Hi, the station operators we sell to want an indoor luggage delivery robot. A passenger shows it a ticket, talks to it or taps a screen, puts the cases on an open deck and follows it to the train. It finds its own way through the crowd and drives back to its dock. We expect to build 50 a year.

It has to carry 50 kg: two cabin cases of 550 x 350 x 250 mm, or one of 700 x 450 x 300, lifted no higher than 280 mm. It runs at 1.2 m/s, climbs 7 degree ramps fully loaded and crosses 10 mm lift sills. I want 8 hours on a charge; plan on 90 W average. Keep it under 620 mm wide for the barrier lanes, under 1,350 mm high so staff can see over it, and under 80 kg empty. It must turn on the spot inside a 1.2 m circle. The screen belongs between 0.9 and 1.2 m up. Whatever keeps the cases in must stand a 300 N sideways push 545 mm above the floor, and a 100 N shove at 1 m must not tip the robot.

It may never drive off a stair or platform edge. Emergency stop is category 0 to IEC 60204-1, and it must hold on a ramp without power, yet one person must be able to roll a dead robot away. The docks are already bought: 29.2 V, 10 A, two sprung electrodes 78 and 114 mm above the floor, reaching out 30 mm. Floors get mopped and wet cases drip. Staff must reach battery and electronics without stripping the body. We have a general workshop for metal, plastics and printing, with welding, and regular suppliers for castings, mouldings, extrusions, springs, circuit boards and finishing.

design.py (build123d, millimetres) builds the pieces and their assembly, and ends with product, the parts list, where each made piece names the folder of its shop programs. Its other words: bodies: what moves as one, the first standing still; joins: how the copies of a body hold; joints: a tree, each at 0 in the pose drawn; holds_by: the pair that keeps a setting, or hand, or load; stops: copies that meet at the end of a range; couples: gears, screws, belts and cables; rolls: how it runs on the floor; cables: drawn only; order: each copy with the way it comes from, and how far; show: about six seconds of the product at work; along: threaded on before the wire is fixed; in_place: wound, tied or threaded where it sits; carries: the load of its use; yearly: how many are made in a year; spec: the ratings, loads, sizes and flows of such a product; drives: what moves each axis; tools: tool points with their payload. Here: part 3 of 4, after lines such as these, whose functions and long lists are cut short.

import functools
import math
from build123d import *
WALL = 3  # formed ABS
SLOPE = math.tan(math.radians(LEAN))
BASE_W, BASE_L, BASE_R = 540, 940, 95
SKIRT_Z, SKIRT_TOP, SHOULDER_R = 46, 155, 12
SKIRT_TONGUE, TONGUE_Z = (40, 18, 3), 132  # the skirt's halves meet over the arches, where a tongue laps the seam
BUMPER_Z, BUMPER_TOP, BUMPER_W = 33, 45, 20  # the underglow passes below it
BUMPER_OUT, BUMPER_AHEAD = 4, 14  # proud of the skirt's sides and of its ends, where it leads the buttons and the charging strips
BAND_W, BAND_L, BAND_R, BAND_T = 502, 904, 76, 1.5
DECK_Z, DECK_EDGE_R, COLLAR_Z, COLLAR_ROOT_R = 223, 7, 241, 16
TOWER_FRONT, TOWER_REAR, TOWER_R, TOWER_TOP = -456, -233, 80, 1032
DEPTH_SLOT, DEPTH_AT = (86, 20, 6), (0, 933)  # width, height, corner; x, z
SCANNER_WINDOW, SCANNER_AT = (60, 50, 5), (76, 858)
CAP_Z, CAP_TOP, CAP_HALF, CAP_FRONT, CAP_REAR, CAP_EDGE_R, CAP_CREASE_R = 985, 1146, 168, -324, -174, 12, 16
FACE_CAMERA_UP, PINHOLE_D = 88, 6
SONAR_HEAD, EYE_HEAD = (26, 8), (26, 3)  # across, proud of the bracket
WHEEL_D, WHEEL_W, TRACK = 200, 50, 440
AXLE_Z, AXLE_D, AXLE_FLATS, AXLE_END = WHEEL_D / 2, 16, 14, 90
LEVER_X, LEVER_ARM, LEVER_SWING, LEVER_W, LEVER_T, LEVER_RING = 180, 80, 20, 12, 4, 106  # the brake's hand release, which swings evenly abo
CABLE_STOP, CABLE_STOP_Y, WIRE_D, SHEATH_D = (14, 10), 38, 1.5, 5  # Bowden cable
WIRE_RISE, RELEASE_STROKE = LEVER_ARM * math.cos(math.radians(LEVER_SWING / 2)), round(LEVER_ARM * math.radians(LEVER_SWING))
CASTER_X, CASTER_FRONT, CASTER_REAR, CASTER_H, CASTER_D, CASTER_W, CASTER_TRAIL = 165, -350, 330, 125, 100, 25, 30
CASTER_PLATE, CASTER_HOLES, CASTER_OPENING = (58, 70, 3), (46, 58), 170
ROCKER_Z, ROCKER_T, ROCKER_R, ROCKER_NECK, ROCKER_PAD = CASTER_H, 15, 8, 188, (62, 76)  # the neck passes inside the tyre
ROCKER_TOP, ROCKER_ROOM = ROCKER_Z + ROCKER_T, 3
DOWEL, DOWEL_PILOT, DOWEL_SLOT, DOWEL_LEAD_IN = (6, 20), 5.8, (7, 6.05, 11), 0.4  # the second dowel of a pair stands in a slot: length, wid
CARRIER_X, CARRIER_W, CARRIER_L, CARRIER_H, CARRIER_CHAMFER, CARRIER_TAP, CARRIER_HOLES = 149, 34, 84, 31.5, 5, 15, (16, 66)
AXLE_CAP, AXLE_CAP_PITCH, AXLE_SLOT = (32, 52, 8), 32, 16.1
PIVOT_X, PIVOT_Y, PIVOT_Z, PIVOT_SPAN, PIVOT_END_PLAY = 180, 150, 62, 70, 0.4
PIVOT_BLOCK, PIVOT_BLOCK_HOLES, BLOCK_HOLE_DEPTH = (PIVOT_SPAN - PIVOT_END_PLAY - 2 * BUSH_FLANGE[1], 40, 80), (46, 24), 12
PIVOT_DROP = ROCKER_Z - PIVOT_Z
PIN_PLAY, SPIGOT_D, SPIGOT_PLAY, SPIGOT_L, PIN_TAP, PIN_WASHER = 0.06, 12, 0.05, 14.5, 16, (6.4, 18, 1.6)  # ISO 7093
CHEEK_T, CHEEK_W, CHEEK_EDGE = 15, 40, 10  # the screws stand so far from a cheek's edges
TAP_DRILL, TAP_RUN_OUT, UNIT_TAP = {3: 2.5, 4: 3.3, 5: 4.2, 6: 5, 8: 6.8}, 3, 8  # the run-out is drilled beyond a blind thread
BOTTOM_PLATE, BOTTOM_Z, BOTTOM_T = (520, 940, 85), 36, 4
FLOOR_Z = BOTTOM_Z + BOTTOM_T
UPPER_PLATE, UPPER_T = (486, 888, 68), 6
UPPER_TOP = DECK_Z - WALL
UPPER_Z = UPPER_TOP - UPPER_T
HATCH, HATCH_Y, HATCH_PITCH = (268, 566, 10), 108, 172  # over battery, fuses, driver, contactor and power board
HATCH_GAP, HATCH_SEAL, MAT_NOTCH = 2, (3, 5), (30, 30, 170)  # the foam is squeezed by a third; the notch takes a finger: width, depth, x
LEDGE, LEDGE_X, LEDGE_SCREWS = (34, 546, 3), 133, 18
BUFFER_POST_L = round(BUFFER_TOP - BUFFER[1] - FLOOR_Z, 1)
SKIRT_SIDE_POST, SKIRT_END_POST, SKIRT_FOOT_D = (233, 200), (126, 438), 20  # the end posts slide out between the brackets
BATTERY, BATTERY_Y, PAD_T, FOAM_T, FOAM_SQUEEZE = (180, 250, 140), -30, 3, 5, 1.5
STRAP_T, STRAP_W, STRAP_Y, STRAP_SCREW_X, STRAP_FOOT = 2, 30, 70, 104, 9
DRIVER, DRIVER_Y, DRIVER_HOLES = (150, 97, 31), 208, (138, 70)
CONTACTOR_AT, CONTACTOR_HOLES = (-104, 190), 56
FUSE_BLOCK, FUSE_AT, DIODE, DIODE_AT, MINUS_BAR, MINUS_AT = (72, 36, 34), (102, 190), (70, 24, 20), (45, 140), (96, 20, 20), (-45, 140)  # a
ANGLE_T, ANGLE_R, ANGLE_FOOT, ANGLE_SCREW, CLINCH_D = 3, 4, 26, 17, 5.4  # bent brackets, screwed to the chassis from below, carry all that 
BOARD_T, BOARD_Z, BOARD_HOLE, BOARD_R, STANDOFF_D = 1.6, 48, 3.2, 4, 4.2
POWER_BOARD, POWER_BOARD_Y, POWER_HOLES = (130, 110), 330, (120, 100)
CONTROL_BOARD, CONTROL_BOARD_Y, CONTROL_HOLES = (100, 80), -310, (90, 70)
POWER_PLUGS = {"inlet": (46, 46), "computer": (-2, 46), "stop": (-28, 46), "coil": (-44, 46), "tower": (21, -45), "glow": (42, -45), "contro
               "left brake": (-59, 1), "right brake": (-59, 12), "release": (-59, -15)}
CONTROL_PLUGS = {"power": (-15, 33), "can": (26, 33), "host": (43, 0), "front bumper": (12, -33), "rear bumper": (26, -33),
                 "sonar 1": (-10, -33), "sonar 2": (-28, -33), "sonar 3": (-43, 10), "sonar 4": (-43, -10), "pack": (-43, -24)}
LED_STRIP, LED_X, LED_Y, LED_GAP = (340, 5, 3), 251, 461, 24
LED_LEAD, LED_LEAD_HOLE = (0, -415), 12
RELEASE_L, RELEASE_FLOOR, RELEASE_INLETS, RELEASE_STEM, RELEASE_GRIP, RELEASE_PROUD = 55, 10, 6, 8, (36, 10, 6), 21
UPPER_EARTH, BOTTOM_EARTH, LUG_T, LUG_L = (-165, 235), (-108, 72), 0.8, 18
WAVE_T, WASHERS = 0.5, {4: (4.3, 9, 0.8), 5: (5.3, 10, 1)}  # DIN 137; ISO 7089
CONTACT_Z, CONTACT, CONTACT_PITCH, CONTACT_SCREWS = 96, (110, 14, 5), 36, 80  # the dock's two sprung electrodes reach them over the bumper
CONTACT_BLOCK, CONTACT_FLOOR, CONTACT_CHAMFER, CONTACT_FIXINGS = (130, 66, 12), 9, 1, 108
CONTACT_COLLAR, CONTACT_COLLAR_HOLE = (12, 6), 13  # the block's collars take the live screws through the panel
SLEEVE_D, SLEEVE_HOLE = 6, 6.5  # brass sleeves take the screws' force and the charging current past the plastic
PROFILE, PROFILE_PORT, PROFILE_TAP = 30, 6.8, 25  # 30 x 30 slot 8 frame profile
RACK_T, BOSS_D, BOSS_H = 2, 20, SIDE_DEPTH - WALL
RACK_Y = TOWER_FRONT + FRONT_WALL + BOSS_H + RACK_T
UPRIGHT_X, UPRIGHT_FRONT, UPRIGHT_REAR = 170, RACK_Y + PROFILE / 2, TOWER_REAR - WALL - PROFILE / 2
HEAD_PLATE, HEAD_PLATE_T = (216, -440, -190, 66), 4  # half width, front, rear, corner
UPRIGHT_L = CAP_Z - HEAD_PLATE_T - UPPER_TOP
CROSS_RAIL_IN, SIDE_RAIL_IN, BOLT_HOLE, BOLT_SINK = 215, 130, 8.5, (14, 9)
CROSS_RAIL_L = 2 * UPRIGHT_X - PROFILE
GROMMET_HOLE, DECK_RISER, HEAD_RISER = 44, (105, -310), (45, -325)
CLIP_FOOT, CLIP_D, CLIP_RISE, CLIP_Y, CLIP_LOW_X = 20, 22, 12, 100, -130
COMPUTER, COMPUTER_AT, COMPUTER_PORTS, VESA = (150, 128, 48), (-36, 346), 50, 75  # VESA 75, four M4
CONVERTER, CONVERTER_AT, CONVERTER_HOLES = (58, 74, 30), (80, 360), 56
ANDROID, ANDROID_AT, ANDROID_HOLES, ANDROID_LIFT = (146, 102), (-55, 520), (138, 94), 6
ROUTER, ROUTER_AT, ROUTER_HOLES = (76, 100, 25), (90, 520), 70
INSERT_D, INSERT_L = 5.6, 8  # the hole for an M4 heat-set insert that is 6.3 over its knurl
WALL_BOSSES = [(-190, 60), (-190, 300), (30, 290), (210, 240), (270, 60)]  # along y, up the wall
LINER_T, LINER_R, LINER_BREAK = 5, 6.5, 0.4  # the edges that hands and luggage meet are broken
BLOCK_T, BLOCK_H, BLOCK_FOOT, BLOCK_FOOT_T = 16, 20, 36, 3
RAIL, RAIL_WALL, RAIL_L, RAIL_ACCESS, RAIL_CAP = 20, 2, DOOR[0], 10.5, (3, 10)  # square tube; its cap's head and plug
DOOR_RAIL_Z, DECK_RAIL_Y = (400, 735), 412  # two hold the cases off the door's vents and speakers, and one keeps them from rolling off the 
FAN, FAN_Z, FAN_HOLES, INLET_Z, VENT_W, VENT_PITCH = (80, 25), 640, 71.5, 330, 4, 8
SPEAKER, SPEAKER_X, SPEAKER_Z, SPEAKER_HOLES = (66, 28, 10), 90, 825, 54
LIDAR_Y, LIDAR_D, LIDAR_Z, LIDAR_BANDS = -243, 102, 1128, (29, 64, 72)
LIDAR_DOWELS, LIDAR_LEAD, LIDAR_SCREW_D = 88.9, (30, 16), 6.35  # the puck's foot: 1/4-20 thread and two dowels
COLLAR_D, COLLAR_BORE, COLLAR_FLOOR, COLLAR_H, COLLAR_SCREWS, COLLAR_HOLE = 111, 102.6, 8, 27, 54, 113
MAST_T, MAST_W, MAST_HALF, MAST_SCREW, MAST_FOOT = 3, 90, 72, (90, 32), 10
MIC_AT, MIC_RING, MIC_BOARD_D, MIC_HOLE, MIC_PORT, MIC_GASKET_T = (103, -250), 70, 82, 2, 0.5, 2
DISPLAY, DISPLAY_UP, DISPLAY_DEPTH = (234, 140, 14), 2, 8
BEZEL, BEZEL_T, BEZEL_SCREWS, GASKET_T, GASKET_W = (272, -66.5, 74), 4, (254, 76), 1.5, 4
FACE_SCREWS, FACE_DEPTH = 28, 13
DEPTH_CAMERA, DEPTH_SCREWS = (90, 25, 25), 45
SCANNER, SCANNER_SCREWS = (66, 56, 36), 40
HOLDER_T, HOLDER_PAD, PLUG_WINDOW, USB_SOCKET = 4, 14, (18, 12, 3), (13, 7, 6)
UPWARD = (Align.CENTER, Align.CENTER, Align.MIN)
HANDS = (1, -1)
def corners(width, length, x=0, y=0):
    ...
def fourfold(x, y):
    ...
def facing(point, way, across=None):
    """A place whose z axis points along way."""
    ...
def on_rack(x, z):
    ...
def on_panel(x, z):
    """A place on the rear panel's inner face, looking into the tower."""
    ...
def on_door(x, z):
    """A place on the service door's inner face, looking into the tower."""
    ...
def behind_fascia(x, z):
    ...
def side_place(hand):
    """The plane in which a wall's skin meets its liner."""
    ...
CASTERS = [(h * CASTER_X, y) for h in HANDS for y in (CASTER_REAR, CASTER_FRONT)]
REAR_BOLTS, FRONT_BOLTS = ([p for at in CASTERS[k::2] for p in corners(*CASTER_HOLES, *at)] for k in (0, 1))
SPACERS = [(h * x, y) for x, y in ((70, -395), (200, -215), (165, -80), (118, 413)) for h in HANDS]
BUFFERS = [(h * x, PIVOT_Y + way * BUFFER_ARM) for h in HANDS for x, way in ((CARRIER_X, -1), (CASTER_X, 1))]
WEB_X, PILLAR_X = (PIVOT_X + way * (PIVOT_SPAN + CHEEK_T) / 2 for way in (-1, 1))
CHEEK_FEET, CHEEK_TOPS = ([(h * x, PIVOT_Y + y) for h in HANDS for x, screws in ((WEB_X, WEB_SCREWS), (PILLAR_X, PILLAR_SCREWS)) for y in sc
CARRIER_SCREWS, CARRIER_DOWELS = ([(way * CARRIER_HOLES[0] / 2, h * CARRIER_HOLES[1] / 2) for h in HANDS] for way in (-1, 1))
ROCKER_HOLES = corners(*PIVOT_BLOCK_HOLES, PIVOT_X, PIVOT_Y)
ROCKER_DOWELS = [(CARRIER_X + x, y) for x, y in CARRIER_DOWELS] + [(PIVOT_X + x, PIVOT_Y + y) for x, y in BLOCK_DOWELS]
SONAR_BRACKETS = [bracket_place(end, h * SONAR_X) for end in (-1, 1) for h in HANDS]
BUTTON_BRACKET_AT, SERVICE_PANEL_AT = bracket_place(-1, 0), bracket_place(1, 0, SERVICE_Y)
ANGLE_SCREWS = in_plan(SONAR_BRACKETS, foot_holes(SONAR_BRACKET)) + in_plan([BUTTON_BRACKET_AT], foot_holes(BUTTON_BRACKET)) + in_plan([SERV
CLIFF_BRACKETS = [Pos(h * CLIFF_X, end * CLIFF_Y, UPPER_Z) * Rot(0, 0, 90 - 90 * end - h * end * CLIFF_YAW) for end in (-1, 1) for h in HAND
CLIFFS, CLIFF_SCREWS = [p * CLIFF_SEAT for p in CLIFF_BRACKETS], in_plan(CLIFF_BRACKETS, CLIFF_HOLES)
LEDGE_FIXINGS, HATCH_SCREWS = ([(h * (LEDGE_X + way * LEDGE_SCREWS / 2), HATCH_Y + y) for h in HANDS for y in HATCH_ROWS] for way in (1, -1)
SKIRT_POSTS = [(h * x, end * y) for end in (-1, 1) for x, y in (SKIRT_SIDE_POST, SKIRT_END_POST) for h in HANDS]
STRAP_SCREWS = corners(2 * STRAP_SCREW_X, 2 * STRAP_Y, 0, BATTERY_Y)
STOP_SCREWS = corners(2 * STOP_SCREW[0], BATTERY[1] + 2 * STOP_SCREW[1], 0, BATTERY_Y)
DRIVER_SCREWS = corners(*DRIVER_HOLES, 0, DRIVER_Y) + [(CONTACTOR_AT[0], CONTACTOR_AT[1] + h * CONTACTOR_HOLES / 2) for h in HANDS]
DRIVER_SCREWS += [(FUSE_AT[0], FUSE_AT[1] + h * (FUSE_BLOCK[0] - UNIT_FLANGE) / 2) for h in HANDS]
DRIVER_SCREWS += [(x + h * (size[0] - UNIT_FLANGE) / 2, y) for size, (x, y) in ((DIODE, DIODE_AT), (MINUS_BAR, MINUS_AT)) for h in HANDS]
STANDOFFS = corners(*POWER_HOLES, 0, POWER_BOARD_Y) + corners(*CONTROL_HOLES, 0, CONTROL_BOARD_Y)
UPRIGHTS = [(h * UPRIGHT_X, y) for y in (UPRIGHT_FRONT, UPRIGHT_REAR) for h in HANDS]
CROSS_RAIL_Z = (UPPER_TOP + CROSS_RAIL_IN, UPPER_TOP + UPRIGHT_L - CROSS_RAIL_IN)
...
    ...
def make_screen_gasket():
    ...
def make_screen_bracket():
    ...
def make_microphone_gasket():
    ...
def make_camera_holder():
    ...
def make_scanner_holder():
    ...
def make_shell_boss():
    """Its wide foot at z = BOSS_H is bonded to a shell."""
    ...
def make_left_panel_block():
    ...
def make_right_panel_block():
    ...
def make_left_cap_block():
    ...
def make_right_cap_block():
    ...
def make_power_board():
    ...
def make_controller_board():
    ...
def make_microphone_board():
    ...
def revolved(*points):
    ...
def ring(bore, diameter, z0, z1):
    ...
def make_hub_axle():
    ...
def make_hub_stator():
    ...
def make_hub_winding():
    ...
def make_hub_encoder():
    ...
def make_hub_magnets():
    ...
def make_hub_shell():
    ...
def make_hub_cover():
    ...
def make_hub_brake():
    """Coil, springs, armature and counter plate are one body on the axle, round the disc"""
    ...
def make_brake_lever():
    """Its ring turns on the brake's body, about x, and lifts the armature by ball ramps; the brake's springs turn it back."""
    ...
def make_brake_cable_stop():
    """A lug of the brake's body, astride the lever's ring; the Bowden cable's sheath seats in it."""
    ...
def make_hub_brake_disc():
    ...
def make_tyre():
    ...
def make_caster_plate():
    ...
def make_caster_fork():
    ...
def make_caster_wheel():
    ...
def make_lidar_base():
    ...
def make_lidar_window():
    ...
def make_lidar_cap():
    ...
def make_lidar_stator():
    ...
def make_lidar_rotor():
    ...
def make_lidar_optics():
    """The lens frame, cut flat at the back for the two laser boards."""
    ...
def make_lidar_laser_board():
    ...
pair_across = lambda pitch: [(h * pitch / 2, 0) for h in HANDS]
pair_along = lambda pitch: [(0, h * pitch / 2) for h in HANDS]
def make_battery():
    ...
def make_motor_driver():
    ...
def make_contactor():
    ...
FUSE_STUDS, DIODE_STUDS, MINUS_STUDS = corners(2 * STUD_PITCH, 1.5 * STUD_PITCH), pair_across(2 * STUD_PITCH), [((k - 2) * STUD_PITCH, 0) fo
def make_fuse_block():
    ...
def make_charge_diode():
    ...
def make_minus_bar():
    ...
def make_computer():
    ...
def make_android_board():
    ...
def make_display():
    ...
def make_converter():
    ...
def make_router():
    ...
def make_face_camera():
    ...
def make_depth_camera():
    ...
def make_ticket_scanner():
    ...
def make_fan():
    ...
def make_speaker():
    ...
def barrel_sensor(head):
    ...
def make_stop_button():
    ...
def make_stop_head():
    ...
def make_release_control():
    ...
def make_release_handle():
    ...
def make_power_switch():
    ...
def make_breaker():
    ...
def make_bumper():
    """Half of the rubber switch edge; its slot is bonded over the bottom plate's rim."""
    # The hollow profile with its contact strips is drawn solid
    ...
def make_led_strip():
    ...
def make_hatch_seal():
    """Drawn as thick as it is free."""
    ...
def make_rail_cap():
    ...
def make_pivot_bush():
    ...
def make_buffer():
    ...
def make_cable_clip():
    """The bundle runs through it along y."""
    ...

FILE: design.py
def grommet(plate, diameter=GROMMET_HOLE, lip=3):
    hole = diameter / 2
    return revolved((hole - lip, -2), (hole + lip, -2), (hole + lip, 0), (hole, 0), (hole, plate), (hole + lip, plate), (hole + lip, plate + 2), (hole - lip, plate + 2))


# ---------------------------------------------------------------- bought: fasteners
def screw(head, diameter, length, key, socket_top, socket_depth):
    """A screw from its head's half section, the shank toward -z."""
    with BuildPart() as part:
        revolve(turned((0, -length), (diameter / 2 - 0.5, -length), (diameter / 2, 0.5 - length), *head))
        with BuildSketch(Plane.XY.offset(socket_top)):
            RegularPolygon(key / 2, 6, major_radius=False)
        extrude(amount=-socket_depth, mode=Mode.SUBTRACT)
    return part.part


@functools.cache
def cap_screw(size, length):  # ISO 4762
    head, key = {3: (5.5, 2.5), 4: (7, 3), 6: (10, 5), LIDAR_SCREW_D: (9.5, 4.8), 8: (13, 6)}[size]
    return screw([(size / 2, 0), (head / 2, 0), (head / 2, 0.9 * size), (0.45 * head, size), (0, size)], size, length, key, size, 0.55 * size)


@functools.cache
def button_screw(size, length):  # ISO 7380
    head, height, key = {3: (5.7, 1.65, 2), 4: (7.6, 2.2, 2.5), 5: (9.5, 2.75, 3), 6: (10.5, 3.3, 4)}[size]
    return screw([(size / 2, 0), (head / 2, 0), (head / 2, 0.15 * height), (0.45 * head, 0.4 * height), (0.33 * head, 0.8 * height), (0.24 * head, height), (0, height)], size, length, key, height, 0.7 * height)


@functools.cache
def sunk_screw(size, length):  # ISO 10642
    return screw([(size / 2, -0.62 * size), (1.12 * size, 0), (0, 0)], size, length, size - 2, 0, 0.4 * size)


def make_tapping_screw():  # 2.9 x 9.5
    return revolved((0, -9.5), (0.3, -9.5), (1.45, -7.2), (1.45, 0), (2.75, 0), (2.75, 1.4), (1.8, 2.4), (0, 2.4))


@functools.cache
def nut(size, flats, height, collar=0):
    with BuildPart() as part:
        with BuildSketch():
            RegularPolygon(flats / 2, 6, major_radius=False)
        extrude(amount=height)
        if collar:
            Cylinder(0.47 * flats, height + collar, align=UPWARD)
        Hole(size / 2)
    return part.part


@functools.cache
def washer(size):
    bore, diameter, thickness = WASHERS[size]
    return ring(bore, diameter, 0, thickness)


def make_clinch_nut():  # M4
    return revolved((2, -0.9), (CLINCH_D / 2, -0.9), (CLINCH_D / 2, 0), (3.95, 0), (3.95, 2), (2, 2))


def make_slot_nut():
    """M5, for the 8 mm slot; z = 0 is the profile's face. Its sprung ball bears on the slot's floor, so it stays put without a screw."""
    with BuildPart() as part:
        with BuildSketch(Plane.XZ):
            side = [(3.9, -0.7), (3.9, -2.2), (7.8, -2.2), (7.8, -4.3), (5, -7.5)]
            Polygon(*side, *[(-x, z) for x, z in reversed(side)], align=None)
        extrude(amount=9, both=True)
        with Locations((0, 6, -7)):
            Sphere(2)
        Hole(5 / 2)
    return part.part


def make_ring_terminal():
    with BuildPart() as lug:
        with BuildSketch():
            Circle(4)
            Rectangle(4, LUG_L, align=(Align.CENTER, Align.MIN))
            Circle(4.3 / 2, mode=Mode.SUBTRACT)
        extrude(amount=LUG_T)
        with Locations(facing((0, LUG_L, 2.2), (0, -1, 0))):
            Cylinder(2.2, 9, align=UPWARD)  # crimp barrel
    return lug.part


def dowel_pin(diameter, length):  # ISO 2338
    return revolved((0, 0), (diameter / 2 - 0.4, 0), (diameter / 2, 0.4), (diameter / 2, length - 0.4), (diameter / 2 - 0.4, length), (0, length))


# ---------------------------------------------------------------- places of the copies
def from_above(points, z):
    return [Pos(x, y, z) for x, y in points]


def from_below(points, z):
    return [Pos(x, y, z) * Rot(180, 0, 0) for x, y in points]


OVER = Rot(180, 0, 0)
HUBS = [Pos(h * TRACK / 2, 0, AXLE_Z) * Rot(0, h * 90, 0) for h in HANDS]
CARRIERS = [Pos(h * CARRIER_X, 0, ROCKER_Z) * Rot(0, 0, 90 - 90 * h) * OVER for h in HANDS]
ROCKERS = [Pos(0, 0, ROCKER_Z), Pos(0, 0, ROCKER_TOP) * Rot(0, 180, 0)]
PIVOTS = [Pos(h * PIVOT_X, PIVOT_Y, PIVOT_Z) for h in HANDS]
PIVOT_BLOCKS = [p * Pos(0, 0, PIVOT_DROP) * OVER for p in PIVOTS]
BRAKE_LEVERS = [Pos(h * LEVER_X, 0, AXLE_Z) for h in HANDS]
AT_REST = Rot(LEVER_SWING / 2, 0, 0)
along_pivots = lambda reach: [p * facing((way * reach, 0, 0), (way, 0, 0)) for p in PIVOTS for way in HANDS]
cheek_places = lambda x: [facing((h * x + CHEEK_T / 2, PIVOT_Y, FLOOR_Z), (-1, 0, 0), (0, 0, 1)) for h in HANDS]
ROCKER_PINS = [Pos(h * x, y, ROCKER_Z - DOWEL[1] / 2) for h in HANDS for x, y in ROCKER_DOWELS]
CARRIER_BOLTS = [carrier * Pos(x, y, CARRIER_H) for carrier in CARRIERS for x, y in CARRIER_SCREWS]
BLOCK_BOLTS = [Pos(h * x, y, ROCKER_TOP) for h in HANDS for x, y in ROCKER_HOLES]
AXLE_CAP_Z = AXLE_Z - AXLE_FLATS / 2 - AXLE_CAP[2]
THIN_NUT, STIFF_NUT = (12, 18, 6), (4, 7, 3.2, 1.8)  # ISO 4035 M12 x 1; ISO 10511 M4
CASTER_AXLES = [(x, y + CASTER_TRAIL, CASTER_D / 2) for x, y in CASTERS]
LED_PLACES = [Pos(x, y, BOTTOM_Z) * Rot(0, 0, 90) for x, y in fourfold(LED_X, (LED_STRIP[0] + LED_GAP) / 2)] + [Pos(0, h * LED_Y, BOTTOM_Z) for h in HANDS]
UPRIGHT_PLACES = [Pos(*UPRIGHTS[0], UPPER_TOP + UPRIGHT_L) * OVER, Pos(*UPRIGHTS[1], UPPER_TOP) * Rot(0, 0, 180),
                  Pos(*UPRIGHTS[2], UPPER_TOP), Pos(*UPRIGHTS[3], UPPER_TOP + UPRIGHT_L) * Rot(0, 180, 0)]
BOLT_SEAT = PROFILE / 2 - BOLT_SINK[1]
CROSS_BOLTS = [facing((h * (UPRIGHT_X + BOLT_SEAT), y, z), (h, 0, 0)) for y in (UPRIGHT_FRONT, UPRIGHT_REAR) for h in HANDS for z in CROSS_RAIL_Z]
SIDE_BOLTS = [facing((h * UPRIGHT_X, y + way * BOLT_SEAT, z), (0, way, 0)) for y, way in ((UPRIGHT_FRONT, -1), (UPRIGHT_REAR, 1)) for h in HANDS for z in SIDE_RAIL_Z]
COLLAR = Pos(0, LIDAR_Y, LIDAR_Z - COLLAR_FLOOR)
LIDAR = Pos(0, LIDAR_Y, LIDAR_Z)
DISPLAY_BACK = DISPLAY_DEPTH + DISPLAY[2]
MIC_Z = CAP_TOP - WALL - MIC_GASKET_T
RACK_FRONT = Pos(0, 0, -RACK_T) * OVER  # from a place on the electronics plate to its front face
PANEL_OUTSIDE = Pos(0, 0, -WALL) * OVER
WALL_BOSS_PLACES = [side_place(h) * Pos(h * u, v) for h in HANDS for u, v in WALL_BOSSES]
SHELL_BOSS_PLACES = [on_rack(x, z) * RACK_FRONT for x, z in SHELL_BOSSES]
BEZEL_INSERTS = [SCREEN * Pos(x, y, -DISPLAY_BACK) * OVER for x, y in corners(*BEZEL_SCREWS)]
HOLDER_SCREWS = [behind_fascia(*at) * Pos(x, y, size[2] + HOLDER_T) for at, size, pitch in ((DEPTH_AT, DEPTH_CAMERA, DEPTH_SCREWS), (SCANNER_AT, SCANNER, SCANNER_SCREWS)) for x, y in pair_across(pitch)]
INSIDE_SHELL, BEHIND_BRACKET = Pos(0, 0, -WALL) * OVER, Pos(0, 0, -ANGLE_T) * OVER
SWITCH_NUTS = [BUTTONS[0] * BEHIND_BRACKET, HEAD_STOP * INSIDE_SHELL, POWER_SWITCH * BEHIND_BRACKET, BRAKE_RELEASE * INSIDE_SHELL, HAND_RELEASE * BEHIND_BRACKET]
CONTACT_SEATS = [CONTACTS * Pos(x, y, -CONTACT_COLLAR[1]) * OVER for x, y in corners(CONTACT_SCREWS, CONTACT_PITCH)]

CONTACT_INSERTS = [CONTACTS * Pos(x, y) for x, y in pair_across(CONTACT_FIXINGS)]
ON_WASHER = {size: Pos(0, 0, thickness) for size, (_, _, thickness) in WASHERS.items()}
TERMINALS = [p * ON_WASHER[4] * Rot(0, 0, -90) for p in CONTACT_SEATS[2:]]
CONTACT_STACKS = [p * ON_WASHER[4] for p in CONTACT_SEATS[:2]] + [p * Pos(0, 0, LUG_T) for p in TERMINALS]
EARTHS = [Pos(*UPPER_EARTH, UPPER_Z) * OVER, Pos(*BOTTOM_EARTH, FLOOR_Z)]
FUSES, CHARGE_DIODE, MINUS = Pos(*FUSE_AT, FLOOR_Z) * Rot(0, 0, 90), Pos(*DIODE_AT, FLOOR_Z), Pos(*MINUS_AT, FLOOR_Z)
BATTERY_BED = Pos(0, BATTERY_Y, FLOOR_Z)
TONGUES = [facing((h * (BASE_W / 2 - (TONGUE_Z - SKIRT_Z) * SLOPE), 0, TONGUE_Z), (h, 0, SLOPE), (0, 1, 0)) * INSIDE_SHELL for h in HANDS]
RAILS = [*[on_door(0, z) * PANEL_OUTSIDE for z in DOOR_RAIL_Z], Pos(0, DECK_RAIL_Y, DECK_Z)]
on_rails = lambda rails: [p * Pos(x, y, RAIL_WALL) for p in rails for x, y in pair_across(2 * UPRIGHT_X)]
LEDGE_CLIPS = [Pos(x, y, UPPER_Z - UPPER_T) * OVER for x, y in fourfold(LEDGE_X, CLIP_Y)]
TOWER_CLIPS = [on_rack(x, z) * Pos(0, 0, PROFILE) for x, z in (*[(x, CROSS_RAIL_Z[1]) for x, _ in HEAD_RISERS], (CLIP_LOW_X, CROSS_RAIL_Z[0]))]


if __name__ == "__main__":
    caster_post, caster_plate, caster_fork, caster_wheel = make_caster_post(), make_caster_plate(), make_caster_fork(), make_caster_wheel()
    spacer_post, skirt_post, buffer_post, buffer, clinch_nut = make_spacer_post(), make_skirt_post(), make_buffer_post(), make_buffer(), make_clinch_nut()
    rocker, carrier, axle_cap, pivot_block, bush = make_rocker(), make_wheel_carrier(), make_axle_cap(), make_pivot_block(), make_pivot_bush()
    pin, pin_washer, web, pillar, rocker_dowel = make_pivot_pin(), ring(*PIN_WASHER[:2], 0, PIN_WASHER[2]), make_pivot_web(), make_pivot_pillar(), dowel_pin(*DOWEL)
    axle, stator, winding, encoder, magnets = make_hub_axle(), make_hub_stator(), make_hub_winding(), make_hub_encoder(), make_hub_magnets()
    hub_shell, hub_cover, tyre, brake, brake_disc = make_hub_shell(), make_hub_cover(), make_tyre(), make_hub_brake(), make_hub_brake_disc()
    inner_bearing, outer_bearing, seal = ring(17, 35, -25, -15), ring(12, 28, 14, 22), ring(16.2, 26.4, -29, -25)  # 6003, 6001; the lip seal as it is free
    skirt_foot, standoff, short_standoff = ring(WASHERS[5][0], SKIRT_FOOT_D, 0, SKIRT_Z - FLOOR_Z), ring(3, STANDOFF_D, 0, BOARD_Z - BOTTOM_Z), ring(3, STANDOFF_D, 0, RACK_T + ANDROID_LIFT)
    insert, dowel, slot_nut, tapping_screw = ring(4, INSERT_D, -INSERT_L, 0), dowel_pin(4, 10), make_slot_nut(), make_tapping_screw()
    pad, strap, stop, bumper, led_strip, band = make_strap_pad(), make_battery_strap(), make_battery_stop(), make_bumper(), make_led_strip(), make_waist_band()
    sonar, stop_button, stop_head, strip, speaker = barrel_sensor(SONAR_HEAD), make_stop_button(), make_stop_head(), make_charging_strip(), make_speaker()
    upright, cross_rail, side_rail, deck_grommet, head_grommet = make_upright(), make_cross_rail(), make_side_rail(), grommet(UPPER_T), grommet(HEAD_PLATE_T)
    spindle_bearing, laser_board, wave_washer = ring(12, 21, 0, 5), make_lidar_laser_board(), ring(*WASHERS[4][:2], 0, WAVE_T)  # 6801; DIN 137
    ledge, clip, terminal, sleeve = make_hatch_ledge(), make_cable_clip(), make_ring_terminal(), ring(WASHERS[4][0], SLEEVE_D, -CONTACT_COLLAR[1] - CONTACT_FLOOR, 0)
    boss, tongue, rail, rail_cap, push_button = make_shell_boss(), make_skirt_tongue(), make_luggage_rail(), make_rail_cap(), make_power_switch()
    right_panel_block, right_cap_block = make_right_panel_block(), make_right_cap_block()
    eye, sonar_bracket, cliff_bracket, brake_lever, cable_stop = barrel_sensor(EYE_HEAD), make_sonar_bracket(), make_cliff_bracket(), make_brake_lever(), make_brake_cable_stop()

    assembly = Compound(children=[
        Pos(0, 0, BOTTOM_Z) * make_bottom_plate(),  # Bottom plate-1
        *[p * caster_post for p in from_above(FRONT_BOLTS, CASTER_H)],  # Caster post
        *[p * standoff for p in from_above(STANDOFFS, BOTTOM_Z)],  # Board standoff
        *[p * caster_plate for p in from_above(CASTERS, 0)],  # Caster plate
        *[p * caster_fork for p in from_above(CASTERS, 0)],  # Caster fork
        *[facing(at, (1, 0, 0)) * caster_wheel for at in CASTER_AXLES],  # Caster wheel
        *[p * button_screw(6, 16) for p in from_below(REAR_BOLTS, CASTER_H - CASTER_PLATE[2])],  # Caster screw
        *[p * button_screw(6, 16) for p in from_below(FRONT_BOLTS, CASTER_H - CASTER_PLATE[2])],  # Front caster screw
        *[p * spacer_post for p in from_above(SPACERS, FLOOR_Z)],  # Spacer post
        *[p * buffer_post for p in from_above(BUFFERS, FLOOR_Z)],  # Buffer post
        *[p * buffer for p in from_above(BUFFERS, FLOOR_Z + BUFFER_POST_L)],  # Buffer
        *[p * button_screw(6, 16) for p in from_below(SPACERS + BUFFERS + CHEEK_FEET, BOTTOM_Z)],  # Post screw
        *[p * skirt_foot for p in from_above(SKIRT_POSTS, FLOOR_Z)],  # Skirt foot
        *[p * skirt_post for p in from_above(SKIRT_POSTS, SKIRT_Z)],  # Skirt post
        *[p * button_screw(5, 20) for p in from_below(SKIRT_POSTS, BOTTOM_Z)],  # Skirt post screw
        *[p * rocker for p in ROCKERS],  # Rocker
        *[p * rocker_dowel for p in ROCKER_PINS],  # Rocker dowel
        *[p * carrier for p in CARRIERS],  # Wheel carrier
        *[p * pivot_block for p in PIVOT_BLOCKS],  # Pivot block
        *[p * cap_screw(6, 45) for p in CARRIER_BOLTS],  # Rocker screw
        *[p * cap_screw(6, 25) for p in BLOCK_BOLTS],  # Pivot block screw
        *[p * bush for p in along_pivots(PIVOT_BLOCK[0] / 2)],  # Pivot bush
        *[p * Rot(0, 90, 0) * pin for p in PIVOTS],  # Pivot pin
        *[p * web for p in cheek_places(WEB_X)],  # Pivot web
        *[p * pillar for p in cheek_places(PILLAR_X)],  # Pivot pillar
        *[p * pin_washer for p in along_pivots(PIVOT_SPAN / 2 + CHEEK_T)],  # Pivot washer
        *[p * button_screw(6, 16) for p in along_pivots(PIVOT_SPAN / 2 + CHEEK_T + PIN_WASHER[2])],  # Pivot screw
        *[p * axle for p in HUBS],  # Hub axle
        *[p * stator for p in HUBS],  # Hub stator
        *[p * winding for p in HUBS],  # Hub winding
        *[p * encoder for p in HUBS],  # Hub encoder
        *[p * brake for p in HUBS],  # Hub brake
        *[p * AT_REST * brake_lever for p in BRAKE_LEVERS],  # Brake lever
        *[p * cable_stop for p in BRAKE_LEVERS],  # Brake cable stop
        *[p * brake_disc for p in HUBS],  # Hub brake disc
        *[p * magnets for p in HUBS],  # Hub rotor
        *[p * hub_shell for p in HUBS],  # Hub shell
        *[p * hub_cover for p in HUBS],  # Hub cover
        *[p * inner_bearing for p in HUBS],  # Hub inner bearing
        *[p * outer_bearing for p in HUBS],  # Hub outer bearing
        *[p * seal for p in HUBS],  # Hub seal
        *[p * tyre for p in HUBS],  # Tyre
        *[p * axle_cap for p in from_above(pair_across(2 * CARRIER_X), AXLE_CAP_Z)],  # Axle cap
        *[p * cap_screw(6, 20) for p in from_below(corners(2 * CARRIER_X, AXLE_CAP_PITCH), AXLE_CAP_Z)],  # Axle screw
        BATTERY_BED * make_battery_pad(),  # Battery pad-1
        BATTERY_BED * Pos(0, 0, PAD_T) * make_battery(),  # Battery-1
        *[BATTERY_BED * Pos(0, h * STRAP_Y) * strap for h in HANDS],  # Battery strap
        *[BATTERY_BED * Pos(0, h * STRAP_Y, FOAM_Z) * pad for h in HANDS],  # Strap pad
        *[BATTERY_BED * Pos(0, h * BATTERY[1] / 2) * Rot(0, 0, h * 90) * stop for h in HANDS],  # Battery stop
        *[p * button_screw(4, 6) for p in from_above(STRAP_SCREWS + STOP_SCREWS, FLOOR_Z + STRAP_T)],  # Battery screw
        Pos(0, DRIVER_Y, FLOOR_Z) * make_motor_driver(),  # Motor driver-1
        Pos(*CONTACTOR_AT, FLOOR_Z) * Rot(0, 0, 90) * make_contactor(),  # Contactor-1
        FUSES * make_fuse_block(),  # Fuse block-1
        CHARGE_DIODE * make_charge_diode(),  # Charge diode-1
        MINUS * make_minus_bar(),  # Minus bar-1
        *[p * button_screw(4, 8) for p in from_above(DRIVER_SCREWS, FLOOR_Z + 3)],  # Driver screw, thread lock
        Pos(0, POWER_BOARD_Y, BOARD_Z) * make_power_board(),  # Power board-1
        Pos(0, CONTROL_BOARD_Y, BOARD_Z) * make_controller_board(),  # Controller board-1
        *[p * button_screw(3, 6) for p in from_above(STANDOFFS, BOARD_Z + BOARD_T)],  # Board screw
        *[Rot(0, 0, a) * bumper for a in (0, 180)],  # Bumper
        *[p * led_strip for p in LED_PLACES],  # LED strip
        Pos(*LED_LEAD, BOTTOM_Z) * grommet(BOTTOM_T, LED_LEAD_HOLE, 1.5),  # Floor grommet-1
        Pos(0, 0, 0) * make_front_skirt(),  # Front skirt-1
        Pos(0, 0, 0) * make_rear_skirt(),  # Rear skirt-1
        *[p * tongue for p in TONGUES],  # Skirt tongue
        *[p * sonar_bracket for p in SONAR_BRACKETS],  # Sonar bracket
        BUTTON_BRACKET_AT * make_button_bracket(),  # Button bracket-1
        SERVICE_PANEL_AT * make_service_panel(),  # Service panel-1
        *[p * cliff_bracket for p in CLIFF_BRACKETS],  # Cliff bracket
        *[p * clinch_nut for p in from_above(ANGLE_SCREWS, FLOOR_Z + ANGLE_T)],  # Angle nut
        *[p * button_screw(4, 10) for p in from_below(ANGLE_SCREWS, BOTTOM_Z)],  # Angle screw
        *[p * button_screw(4, 8) for p in from_below(CLIFF_SCREWS, UPPER_Z - ANGLE_T)],  # Cliff bracket screw
        *[p * sonar for p in SONARS],  # Ultrasonic sensor
        DOCK_RECEIVER * eye,  # Dock receiver-1
        *[p * eye for p in CLIFFS],  # Cliff sensor
        *[p * BEHIND_BRACKET * nut(18, 24, 4) for p in (*SONARS, DOCK_RECEIVER, *CLIFFS)],  # Sensor nut
        *[p * stop_button for p in BUTTONS],  # Stop button
        *[p * stop_head for p in BUTTONS],  # Stop button head
        POWER_SWITCH * push_button,  # Power switch-1
        BRAKE_RELEASE * push_button,  # Brake release button-1
        HAND_RELEASE * make_release_control(),  # Release control-1
        HAND_RELEASE * make_release_handle(),  # Release handle-1
        *[p * nut(22, 27, 5) for p in SWITCH_NUTS],  # Switch nut
        BREAKER * make_breaker(),  # Breaker-1
        BREAKER * nut(*THIN_NUT),  # Breaker nut-1
        CONTACTS * make_contact_block(),  # Contact block-1
        *[p * OVER * insert for p in CONTACT_INSERTS],  # Block insert
        *[p * BEHIND_BRACKET * button_screw(4, 10) for p in CONTACT_INSERTS],  # Block screw
        *[CONTACTS * Pos(x, y, CONTACT_FLOOR) * strip for x, y in pair_along(CONTACT_PITCH)],  # Charging strip
        *[p * sleeve for p in CONTACT_SEATS],  # Contact sleeve
        *[p * washer(4) for p in CONTACT_SEATS],  # Contact washer
        *[p * terminal for p in TERMINALS],  # Charging terminal
        *[p * wave_washer for p in CONTACT_STACKS],  # Spring washer
        *[p * Pos(0, 0, WAVE_T) * nut(*STIFF_NUT) for p in CONTACT_STACKS],  # Contact nut
        *[CONTACTS * Pos(x, y, CONTACT_FLOOR + CONTACT[2]) * sunk_screw(4, 30) for x, y in corners(CONTACT_SCREWS, CONTACT_PITCH)],  # Contact screw
        *[Pos(0, 0, SKIRT_TOP) * Rot(0, 0, a) * band for a in (0, 180)],  # Waist band
        *[p * button_screw(5, 12) for p in from_above(SKIRT_POSTS, SKIRT_TOP + BAND_T)],  # Skirt screw
        Pos(0, 0, UPPER_Z) * make_upper_plate(),  # Upper plate-1
        *[p * sunk_screw(6, 16) for p in from_above(SPACERS + CHEEK_TOPS + FRONT_BOLTS, UPPER_TOP)],  # Upper plate screw
        *[Pos(h * LEDGE_X, HATCH_Y, UPPER_Z - UPPER_T) * ledge for h in HANDS],  # Hatch ledge
        *[p * sunk_screw(5, 12) for p in from_above(LEDGE_FIXINGS, UPPER_TOP)],  # Ledge screw
        Pos(0, 0, UPPER_Z) * make_deck_hatch(),  # Deck hatch-1
        Pos(0, 0, UPPER_Z + (UPPER_T - HATCH_SEAL[1]) / 2) * make_hatch_seal(),  # Hatch seal-1
        *[p * sunk_screw(5, 12) for p in from_above(HATCH_SCREWS, UPPER_TOP)],  # Hatch screw
        *[p * clip for p in LEDGE_CLIPS + TOWER_CLIPS],  # Cable clip
        *[p * terminal for p in EARTHS],  # Earth lug
        *[p * Pos(0, 0, LUG_T) * button_screw(4, 6) for p in EARTHS],  # Earth screw
        *[p * deck_grommet for p in from_above(DECK_RISERS, UPPER_Z)],  # Deck grommet
        *[p * upright for p in UPRIGHT_PLACES],  # Upright
        *[facing((-CROSS_RAIL_L / 2, y, z), (1, 0, 0), (0, 1, 0)) * cross_rail for y in (UPRIGHT_FRONT, UPRIGHT_REAR) for z in CROSS_RAIL_Z],  # Cross rail
        *[facing((h * UPRIGHT_X, UPRIGHT_FRONT + PROFILE / 2, z), (0, 1, 0), (1, 0, 0)) * side_rail for h in HANDS for z in SIDE_RAIL_Z],  # Side rail
        *[p * cap_screw(8, 40) for p in CROSS_BOLTS + SIDE_BOLTS],  # Rail bolt
        *[p * cap_screw(8, 25) for p in from_below(UPRIGHTS, UPPER_Z) + from_above(UPRIGHTS, CAP_Z)],  # Upright screw
        *[p * OVER * slot_nut for p in [on_rack(*at) for at in RACK_SCREWS] + [on_panel(*at) for at in sorted(DOOR_SCREWS + DOOR_RAIL_SCREWS, key=lambda at: at[1])]],  # Slot nut
        Pos(0, 0, 0) * make_deck_shell(),  # Deck shell-1
        *[p * washer(4) for p in from_above(DECK_SCREWS, DECK_Z)],  # Deck washer
        *[p * ON_WASHER[4] * button_screw(4, 10) for p in from_above(DECK_SCREWS, DECK_Z)],  # Deck screw
        facing((0, RACK_Y, 0), (0, -1, 0), (1, 0, 0)) * make_electronics_plate(),  # Electronics plate-1
        *[on_rack(x, z) * RACK_FRONT * button_screw(5, 10) for x, z in RACK_SCREWS],  # Plate screw
        on_rack(*COMPUTER_AT) * make_computer(),  # Linux computer-1
        on_rack(*CONVERTER_AT) * make_converter(),  # Converter-1
        on_rack(*ROUTER_AT) * make_router(),  # Router-1
        *[on_rack(x, z) * RACK_FRONT * button_screw(4, 8) for x, z in UNIT_SCREWS],  # Unit screw
        *[on_rack(x, z) * Pos(0, 0, -RACK_T) * short_standoff for x, z in ANDROID_SCREWS],  # Android standoff
        on_rack(*ANDROID_AT) * Pos(0, 0, ANDROID_LIFT) * make_android_board(),  # Android board-1
        *[on_rack(x, z) * Pos(0, 0, ANDROID_LIFT + BOARD_T) * button_screw(3, 6) for x, z in ANDROID_SCREWS],  # Android screw
        Pos(0, 0, CAP_Z - HEAD_PLATE_T) * make_head_plate(),  # Head plate-1
        *[p * head_grommet for p in from_above(HEAD_RISERS, CAP_Z - HEAD_PLATE_T)],  # Head grommet
        Pos(0, LIDAR_Y, CAP_Z) * make_lidar_bracket(),  # Lidar bracket-1
        *[p * button_screw(4, 8) for p in from_above(MAST_SCREWS, CAP_Z + MAST_T)],  # Bracket screw
        COLLAR * make_lidar_collar(),  # Lidar collar-1
        *[COLLAR * Pos(x, y, -MAST_T) * OVER * button_screw(4, 10) for x, y in corners(COLLAR_SCREWS, COLLAR_SCREWS)],  # Collar screw
        *[LIDAR * Pos(x, y, -6) * dowel for x, y in pair_across(LIDAR_DOWELS)],  # Lidar dowel
        LIDAR * make_lidar_base(),  # Lidar base-1
        LIDAR * ring(18, 90, 12, 12 + BOARD_T),  # Lidar interface board-1
        LIDAR * make_lidar_stator(),  # Lidar stator-1
        *[LIDAR * Pos(0, 0, z) * spindle_bearing for z in (26, 33)],  # Lidar bearing
        LIDAR * make_lidar_rotor(),  # Lidar rotor-1
        LIDAR * make_lidar_optics(),  # Lidar optics-1
        *[LIDAR * Pos(h * 15, 0) * laser_board for h in HANDS],  # Lidar laser board
        LIDAR * ring(10, 84, 62, 62 + BOARD_T),  # Lidar signal board-1
        LIDAR * make_lidar_window(),  # Lidar window-1
        LIDAR * make_lidar_cap(),  # Lidar cap-1
        COLLAR * OVER * cap_screw(LIDAR_SCREW_D, 15.9),  # Lidar screw-1
        Pos(0, 0, 0) * make_head_cap(),  # Head cap-1
        SCREEN * make_screen_bezel(),  # Screen bezel-1
        *[p * insert for p in BEZEL_INSERTS],  # Bezel insert
        SCREEN * Pos(0, 0, -WALL - BEZEL_T - GASKET_T) * make_screen_gasket(),  # Screen gasket-1
        SCREEN * Pos(0, DISPLAY_UP, -DISPLAY_BACK) * make_display(),  # Touch screen-1
        SCREEN * Pos(0, 0, -DISPLAY_BACK - RACK_T) * make_screen_bracket(),  # Screen bracket-1
        *[SCREEN * Pos(x, y, -DISPLAY_BACK - RACK_T) * OVER * button_screw(4, 8) for x, y in corners(VESA, VESA, 0, DISPLAY_UP) + corners(*BEZEL_SCREWS)],  # Screen screw
        SCREEN * Pos(0, FACE_CAMERA_UP, -FACE_DEPTH) * make_face_camera(),  # Face camera-1
        *[SCREEN * Pos(x, FACE_CAMERA_UP, -FACE_DEPTH - 3) * OVER * tapping_screw for x, _ in pair_across(FACE_SCREWS)],  # Face camera screw
        Pos(*MIC_AT, MIC_Z) * make_microphone_gasket(),  # Microphone gasket-1
        Pos(*MIC_AT, MIC_Z) * OVER * make_microphone_board(),  # Microphone board-1
        *[Pos(x, y, CAP_Z + BLOCK_H / 2) * make_left_cap_block() for _, x, y in CAP_BLOCKS[::2]],  # Left cap block
        *[Pos(-x, y, CAP_Z + BLOCK_H / 2) * right_cap_block for _, x, y in CAP_BLOCKS[1::2]],  # Right cap block
        *[p * insert for p in from_below(CAP_SCREWS, CAP_Z)],  # Cap insert
        *[p * button_screw(4, 10) for p in from_below(CAP_SCREWS, CAP_Z - HEAD_PLATE_T)],  # Cap screw
        Pos(0, 0, 0) * make_front_shell(),  # Front shell-1
        Pos(0, 0, 0) * make_fascia(),  # Fascia-1
        behind_fascia(*SCANNER_AT) * OVER * make_scanner_window(),  # Scanner window-1
        behind_fascia(*DEPTH_AT) * make_camera_holder(),  # Camera holder-1
        behind_fascia(*SCANNER_AT) * make_scanner_holder(),  # Scanner holder-1
        behind_fascia(*DEPTH_AT) * Pos(0, 0, DEPTH_CAMERA[2]) * Rot(0, 180, 0) * make_depth_camera(),  # Depth camera-1
        behind_fascia(*SCANNER_AT) * Pos(0, 0, SCANNER[2]) * Rot(0, 180, 0) * make_ticket_scanner(),  # Ticket scanner-1
        *[p * cap_screw(3, 8) for p in HOLDER_SCREWS],  # Holder screw
        *[p * boss for p in SHELL_BOSS_PLACES + WALL_BOSS_PLACES],  # Shell boss
        *[p * OVER * insert for p in SHELL_BOSS_PLACES + WALL_BOSS_PLACES],  # Boss insert
        *[on_rack(x, z) * button_screw(4, 10) for x, z in SHELL_BOSSES],  # Shell screw
        *[Pos(x, TOWER_REAR - WALL - BLOCK_T / 2, z) * make_left_panel_block() for _, x, z in PANEL_BLOCKS[::2]],  # Left panel block
        *[Pos(-x, TOWER_REAR - WALL - BLOCK_T / 2, z) * right_panel_block for _, x, z in PANEL_BLOCKS[1::2]],  # Right panel block

        *[on_panel(x, z) * OVER * insert for x, z in PANEL_SCREWS],  # Panel insert
        Pos(0, 0, 0) * make_rear_panel(),  # Rear panel-1
        *[on_panel(x, z) * PANEL_OUTSIDE * washer(4) for x, z in PANEL_SCREWS],  # Panel washer
        *[on_panel(x, z) * PANEL_OUTSIDE * ON_WASHER[4] * button_screw(4, 10) for x, z in PANEL_SCREWS],  # Panel screw
        on_door(0, 0) * Pos(0, 0, -WALL) * make_service_door(),  # Service door-1
        *[on_door(x, z) * PANEL_OUTSIDE * washer(5) for x, z in DOOR_SCREWS],  # Door washer
        *[p * button_screw(5, 14) for p in [on_door(x, z) * PANEL_OUTSIDE * ON_WASHER[5] for x, z in DOOR_SCREWS] + on_rails(RAILS[:2])],  # Door screw
        *[p * rail for p in RAILS],  # Luggage rail
        *[p * facing((h * RAIL_L / 2, 0, RAIL / 2), (h, 0, 0), (0, 1, 0)) * rail_cap for p in RAILS for h in HANDS],  # Rail cap
        *[p * button_screw(5, 12) for p in on_rails(RAILS[2:])],  # Deck rail screw
        on_door(0, FAN_Z) * make_fan(),  # Fan-1
        *[on_door(x, z) * speaker for x, z in SPEAKERS],  # Speaker
        *[on_door(x, z) * PANEL_OUTSIDE * button_screw(4, 35) for x, z in FAN_SCREWS],  # Fan screw
        *[on_door(x, z) * PANEL_OUTSIDE * button_screw(4, 20) for x, z in SPEAKER_SCREWS],  # Speaker screw
        *[on_door(*at) * Pos(0, 0, grip) * nut(*STIFF_NUT) for holes, grip in ((FAN_SCREWS, FAN[1]), (SPEAKER_SCREWS, SPEAKER[2])) for at in holes],  # Grille nut
        Pos(0, 0, UPPER_TOP) * make_deck_mat(),  # Deck mat-1
        side_place(1) * make_left_liner(),  # Left liner-1
        side_place(-1) * make_right_liner(),  # Right liner-1
        side_place(1) * make_left_wall(),  # Left wall-1
        side_place(-1) * make_right_wall(),  # Right wall-1
        *[p * Pos(0, 0, -LINER_T) * OVER * button_screw(4, 12) for p in WALL_BOSS_PLACES],  # Wall screw
        *[p * button_screw(5, 12) for p in from_above(LINER_SCREWS, UPPER_TOP + LINER_T)],  # Liner screw
    ])


# ---------------------------------------------------------------- the product
def made(name, material, finish, **words):
    return {name: {"folder": name.lower().replace(" ", "_"), "material": material, "finish": finish, **words}}


def unit(name, bought, finish, grams, material="ABS", **words):
    return {name: {"bought": bought, "finish": finish, "material": material, "grams": grams, **words}}


def standard(bought, *names):
    return {name: {"bought": bought} for name in names}


PITCH = {3: 0.5, 4: 0.7, 5: 0.8, 6: 1, 8: 1.25}


def thread(d, z0, z1, at=(0, 0), male=False, pitch=None):
    return {"male": male, "d": d, "pitch": pitch or PITCH[d], "from": [*at, z0], "to": [*at, z1]}


def taps(d, points, depth=UNIT_TAP):
    return [thread(d, 0, depth, at) for at in points]


def copies(name, *numbers):
    """copies("Pin", 4) is Pin-1 to Pin-4; copies("Pin", 3, 4) is Pin-3 and Pin-4."""
    first, last = numbers if len(numbers) == 2 else (1, *numbers)
    return [f"{name}-{k}" for k in range(first, last + 1)]


def put(what, way=None, travel=40):
    step = {"put": [what] if isinstance(what, str) else what}
    return {**step, "from": [round(v, 4) for v in Vector(way).normalized()], "travel": travel} if way else step


def group(name, *steps):
    return {"group": name, "steps": list(steps)}


def with_insert(host, insert, way):
    """A printed piece gets its insert on the bench, and then goes by its own name as a group."""
    return group(host, put(host), put(insert, way))


def outward(place):
    return tuple(Plane(place).z_dir)


def inward(place):
    return tuple(-Plane(place).z_dir)


UP, DOWN, FRONT, REAR, LEFT, RIGHT = (0, 0, 1), (0, 0, -1), (0, -1, 0), (0, 1, 0), (1, 0, 0), (-1, 0, 0)
SIDES = (("left", 1, 1), ("right", -1, 2))  # name, hand, number of its copies
CASTER_NAMES = ("rear left caster", "front left caster", "rear right caster", "front right caster")
HUB_FIXED = ("Hub axle", "Hub stator", "Hub winding", "Hub encoder", "Hub brake", "Brake cable stop")
HUB_TURNING = ("Hub rotor", "Hub brake disc", "Hub shell", "Hub cover", "Hub inner bearing", "Hub outer bearing", "Hub seal", "Tyre")
ROCKER_PARTS = {"Pivot bush": 2, "Axle screw": 2, "Rocker dowel": 4, "Rocker screw": 2, "Pivot block screw": 4, "Caster screw": 4}  # how many on each
LIDAR_FIXED = ["Lidar base-1", "Lidar interface board-1", "Lidar stator-1", "Lidar window-1", "Lidar cap-1"]
LIDAR_TURNING = ["Lidar rotor-1", *copies("Lidar bearing", 2), "Lidar optics-1", *copies("Lidar laser board", 2), "Lidar signal board-1"]
CAP_BLOCK_NAMES, PANEL_BLOCK_NAMES = ([f"{side} {kind} block-{k}" for k in range(1, n + 1) for side in ("Left", "Right")] for kind, n in (("cap", 2), ("panel", 3)))
ANGLE_NUTS = {**{angle: copies("Angle nut", 2 * k - 1, 2 * k) for k, angle in enumerate([*copies("Sonar bracket", 4), "Button bracket-1"], 1)}, "Service panel-1": copies("Angle nut", 11, 13)}
HUB = "8 inch brushless hub servo motor 24 V 250 W, 9 N m, with Hall sensors, 4096 count encoder and spring-applied brake 12 N m with hand release lever"
RELEASE = "turn-to-lock T-handle control for two Bowden cables, 28 mm stroke, with a normally closed contact 24 V 1 A"
CASTER = "100 mm polyurethane swivel plate castor, 80 kg"
PUCK = "16 beam lidar scanner 9 to 32 V 8 W with brushless motor and encoder"
STOP = "22 mm emergency stop button with a flat head, twist release, normally closed, 24 V 3 A"
INSERT = "knurled brass heat-set insert M4 x 8 for a 5.6 hole"
WHITE, DARK, BLACK, ALUMINIUM, ANODISED = "white paint", "#2c2e31 paint", "black plastic", "aluminium", "#26282b aluminium"
AL, AL_SHEET, PROFILE_ALLOY = "aluminium 6061-T6", "aluminium 5052-H32", "aluminium 6063-T6"


def lead(d, colour, start, leaves, *rest, body="frame"):
    """A cable: where it starts and the way it leaves, the points along its way (an Axis where a clip or grommet holds its direction), where it ends and the way it arrives."""
    *between, end, arrives = rest
    points = [p.position if isinstance(p, Axis) else Vector(p) for p in (start, *between, end)]
    turns = [(b - m).normalized() + (m - a).normalized() for a, m, b in zip(points, points[1:], points[2:])]
    ways = [Vector(leaves), *[p.direction if isinstance(p, Axis) else way for p, way in zip(between, turns)], Vector(arrives)]
    stations = [["frame", [round(v, 1) for v in p], [round(v, 3) for v in w.normalized()]] for p, w in zip(points, ways)]
    stations[0][0] = body
    return {"d": d, "finish": f"{colour} rubber", "through": stations}


def point(place, x=0, y=0, z=0):
    return tuple((place * Pos(x, y, z)).position)


def bowden_cable(side, hand, number, *way):
    """The sheath from a brake's lug to the release control, and in it the wire from the brake's lever to the handle."""
    brake, inlet = BRAKE_LEVERS[number - 1], HAND_RELEASE * Pos(-hand * RELEASE_INLETS / 2, 0, -RELEASE_L)
    sheath = lead(SHEATH_D, "black", point(brake, 0, CABLE_STOP_Y, WIRE_RISE), REAR, *way, point(inlet), REAR, body=f"{side} rocker")
    lever_end, handle_end = [f"{side} brake lever", point(brake * AT_REST, z=LEVER_ARM), REAR], ["release handle", point(inlet, z=RELEASE_FLOOR), REAR]
    return sheath, {"d": WIRE_D, "finish": "stainless steel", "through": [lever_end, *sheath["through"], handle_end]}


def power_plug(name):
    return (POWER_PLUGS[name][0], POWER_BOARD_Y + POWER_PLUGS[name][1], BOARD_Z + BOARD_T)


def control_plug(name):
    return (CONTROL_PLUGS[name][0], CONTROL_BOARD_Y + CONTROL_PLUGS[name][1], BOARD_Z + BOARD_T)


def computer_port(k):
    return point(on_rack(*COMPUTER_AT), 25 * (k - 2), -COMPUTER_PORTS, COMPUTER[2] - 3)


def android_port(k, row):
    return point(on_rack(*ANDROID_AT), 22 * (k - 2), row * (ANDROID[1] / 2 - 8), ANDROID_LIFT + BOARD_T + 13)


def router_port(k):
    return point(on_rack(*ROUTER_AT), 0, 24 * k - 36, ROUTER[2] - 3)


def through_deck(hand, dx=0, dy=0):
    return Axis((hand * DECK_RISER[0] + dx, DECK_RISER[1] + dy, UPPER_Z + UPPER_T / 2), UP)


def through_head(hand, dx=0, dy=0):
    return Axis((hand * HEAD_RISER[0] + dx, HEAD_RISER[1] + dy, CAP_Z - HEAD_PLATE_T / 2), UP)


def under_ledge(hand, dx, dz):
    """Forward past the battery, through the two clips of one side."""
    return [Axis((hand * LEDGE_X + dx, y, UPPER_Z - UPPER_T - CLIP_RISE + dz), FRONT) for y in (CLIP_Y, -CLIP_Y)]


def up_tower(k, dx, dy):
    return Axis(point(TOWER_CLIPS[k], dx, 0, CLIP_RISE + dy), UP)


def converter_port(y, x=0):
    return point(on_rack(*CONVERTER_AT), x, y, CONVERTER[2] - 3)


def fuse_stud(k):
    return point(FUSES, *FUSE_STUDS[k], FUSE_BLOCK[2])


def diode_stud(k):
    return point(CHARGE_DIODE, *DIODE_STUDS[k], DIODE[2])


def minus_stud(k):
    return point(MINUS, *MINUS_STUDS[k], MINUS_BAR[2])


def unit_socket(at, size):
    return point(behind_fascia(*at), z=size[2] - USB_SOCKET[2] / 2)


DRIVER_TOP = FLOOR_Z + DRIVER[2]
LED_HALF, LED_Z, LED_CORES = LED_STRIP[0] / 2, BOTTOM_Z - LED_STRIP[2] / 2, (("red", -1.25), ("black", 1.25))
LOAD_SOCKET, CHARGE_SOCKET = [(h * 40, BATTERY_Y + BATTERY[1] / 2 + 10, FLOOR_Z + PAD_T + 100) for h in (-1, 1)]
DATA_SOCKET = (LOAD_SOCKET[0], 2 * BATTERY_Y - LOAD_SOCKET[1], LOAD_SOCKET[2])
BUMPER_END = BASE_L / 2 + BUMPER_AHEAD - BUMPER_W
CONTACTOR_IN, CONTACTOR_OUT = [(CONTACTOR_AT[0], CONTACTOR_AT[1] + h * 9, FLOOR_Z + 60) for h in HANDS]
COIL_TERMINALS = [(CONTACTOR_AT[0] + 14, CONTACTOR_AT[1] + 14, FLOOR_Z + z) for z in (35, 42)]

# Supply rails; a cable of several cores is drawn as one, and the plugs at its ends are left off
#   25.6 V, 30 Ah pack -> 30 A breaker -> contactor -> motor driver (21 A peak, 4 mm2) -> hub motors (phases, Hall sensors and encoder in one lead each)
#   25.6 V, breaker -> 10 A in the fuse block -> power switch -> power board (5.4 A at most; 1.25 mm2, one wire to a contact) -> 19 V converter (2 A of its 4)
#     -> Linux computer -> depth camera (USB); router -> lidar (PoE)
#   25.6 V, power board (2 A fuse) -> front stop button -> rear stop button -> contactor coil (0.15 A) and both brake coils (0.42 A each); the controller holds
#     their returns down. Either button, or any loss of supply, drops the contactor and lets the brakes' springs close at once (stop category 0, IEC 60204-1);
#     the computers run on. The brakes give 240 N at the tyres: 154 N hold the loaded robot on 7 degrees, and on the level it stops from 1.2 m/s in 0.65 s.
#     While the release button on the head is held, the brakes are open and the robot can be pushed.
#     Without power, the T-handle in the service panel opens both brakes by Bowden cables (about 70 N), and a quarter turn locks it out, so that the robot
#     can be rolled to its dock. Its contact lies in the contactor coil's lead: the drives are dead until the handle is home.
#   12 V, 2 A of 3, power board -> Android board -> touch screen, speakers, fan, face camera, ticket scanner, microphones; underglow through a MOSFET
#   5 V, 1 A, power board -> controller board -> ultrasonic sensors, and by T-plugs on their RS485 leads the four cliff sensors and the dock receiver;
#     CAN to the motor driver; RS485 to the pack's gauge (charge left, charging current); serial link to the Linux computer
#     A cliff sensor that loses the floor, or doesn't answer, drops contactor and brakes. It warns 675 mm ahead of the leading casters; loaded, from 1.2 m/s
#     and with 0.1 s for polling and the brakes' springs, the robot stops in 510, or in 600 on a slippery floor (friction 0.4).
#     The computers keep it to 0.8 m/s within 2 m of mapped edges and to 0.4 m/s down mapped ramps.
#   3.3 V, controller board -> bumper edges, whose end resistors it measures: a pressed edge or a broken lead drops contactor and brakes.
#     The edges have little travel, so the ultrasonic sensors and the depth camera slow the robot to 0.1 m/s near anything, or to 0.2 over mapped sills.
#   the pack's minus goes to the minus bar, and from there to driver, power board and both chassis plates (4 mm2); the bottom plate's coat is masked under its lug
#   29.2 V, 10 A from the dock -> charging strips -> diode, which keeps them dead off the dock -> 15 A in the fuse block -> the pack's charge port (2.5 mm2)
CABLES = [
    lead(6, "red", LOAD_SOCKET, REAR, (-46, 240, 143), (-54, 345, 108), point(BREAKER, -8, 0, -37), REAR),
    lead(6, "red", point(BREAKER, 8, 0, -37), FRONT, (-78, 384, 90), (-68, 335, 126), (-96, 250, 146), CONTACTOR_IN, DOWN),
    lead(6, "red", CONTACTOR_OUT, UP, (-82, 188, 130), (-54, 226, 122), (-45, 248, DRIVER_TOP), DOWN),
    lead(6, "black", (-33, *LOAD_SOCKET[1:]), REAR, (-39, 138, 112), minus_stud(2), DOWN),
    lead(6, "black", minus_stud(3), UP, (-29, 172, 106), (-26, 222, 110), (-25, 248, DRIVER_TOP), DOWN),
    lead(6, "red", CONTACTOR_IN, UP, (-62, 206, 158), (75, 190, 142), fuse_stud(3), DOWN),
    lead(3, "red", fuse_stud(1), UP, (82, 245, 118), (72, 350, 118), point(POWER_SWITCH, 5, 0, -36), REAR),
    lead(3, "red", point(POWER_SWITCH, -5, 0, -36), FRONT, (68, 385, 102), power_plug("inlet"), DOWN),
    lead(3, "black", minus_stud(4), UP, (-10, 175, 98), (36, 345, 98), power_plug("inlet"), DOWN),
    lead(5, "green", minus_stud(1), UP, (-85, 142, 145), (-148, 165, 186), point(EARTHS[0], 0, LUG_L, 2.2), REAR),
    lead(5, "green", minus_stud(0), UP, Axis((-94, 134, 82), (-3, -1, 0)), Axis((-115, 122, 61), (0, -1, -3)), point(EARTHS[1], 0, LUG_L, 2.2), FRONT),
    lead(4, "red", point(TERMINALS[0], 0, LUG_L, 2.2), RIGHT, Axis((2, 428, 114), FRONT), (26, 185, 108), diode_stud(1), DOWN),
    lead(4, "red", diode_stud(0), UP, (68, 160, 98), (84, 188, 102), fuse_stud(0), DOWN),
    lead(4, "red", fuse_stud(2), UP, (66, 158, 132), CHARGE_SOCKET, FRONT),
    lead(4, "black", point(TERMINALS[1], 0, LUG_L, 2.2), RIGHT, Axis((-6, 426, 86), FRONT), (20, 320, 135), (33, *CHARGE_SOCKET[1:]), FRONT),
    lead(4, "grey", DATA_SOCKET, FRONT, (-56, -235, 122), (-56, -312, 84), control_plug("pack"), DOWN),
    lead(3, "black", power_plug("coil"), UP, (-58, 340, 94), (-70, 260, 88), COIL_TERMINALS[0], (-1, -1, 0)),
    lead(2, "red", power_plug("coil"), UP, (-52, 396, 98), point(HAND_RELEASE, -10, -3, 12 - RELEASE_L), RIGHT),
    lead(2, "red", point(HAND_RELEASE, -10, 3, 12 - RELEASE_L), LEFT, Axis((-60, 396, 118), FRONT), (-66, 265, 100), COIL_TERMINALS[1], (-1, -1, 0)),
    *bowden_cable(*SIDES[0], (160, 190, 174), (20, 282, 158), (-66, 335, 138)),
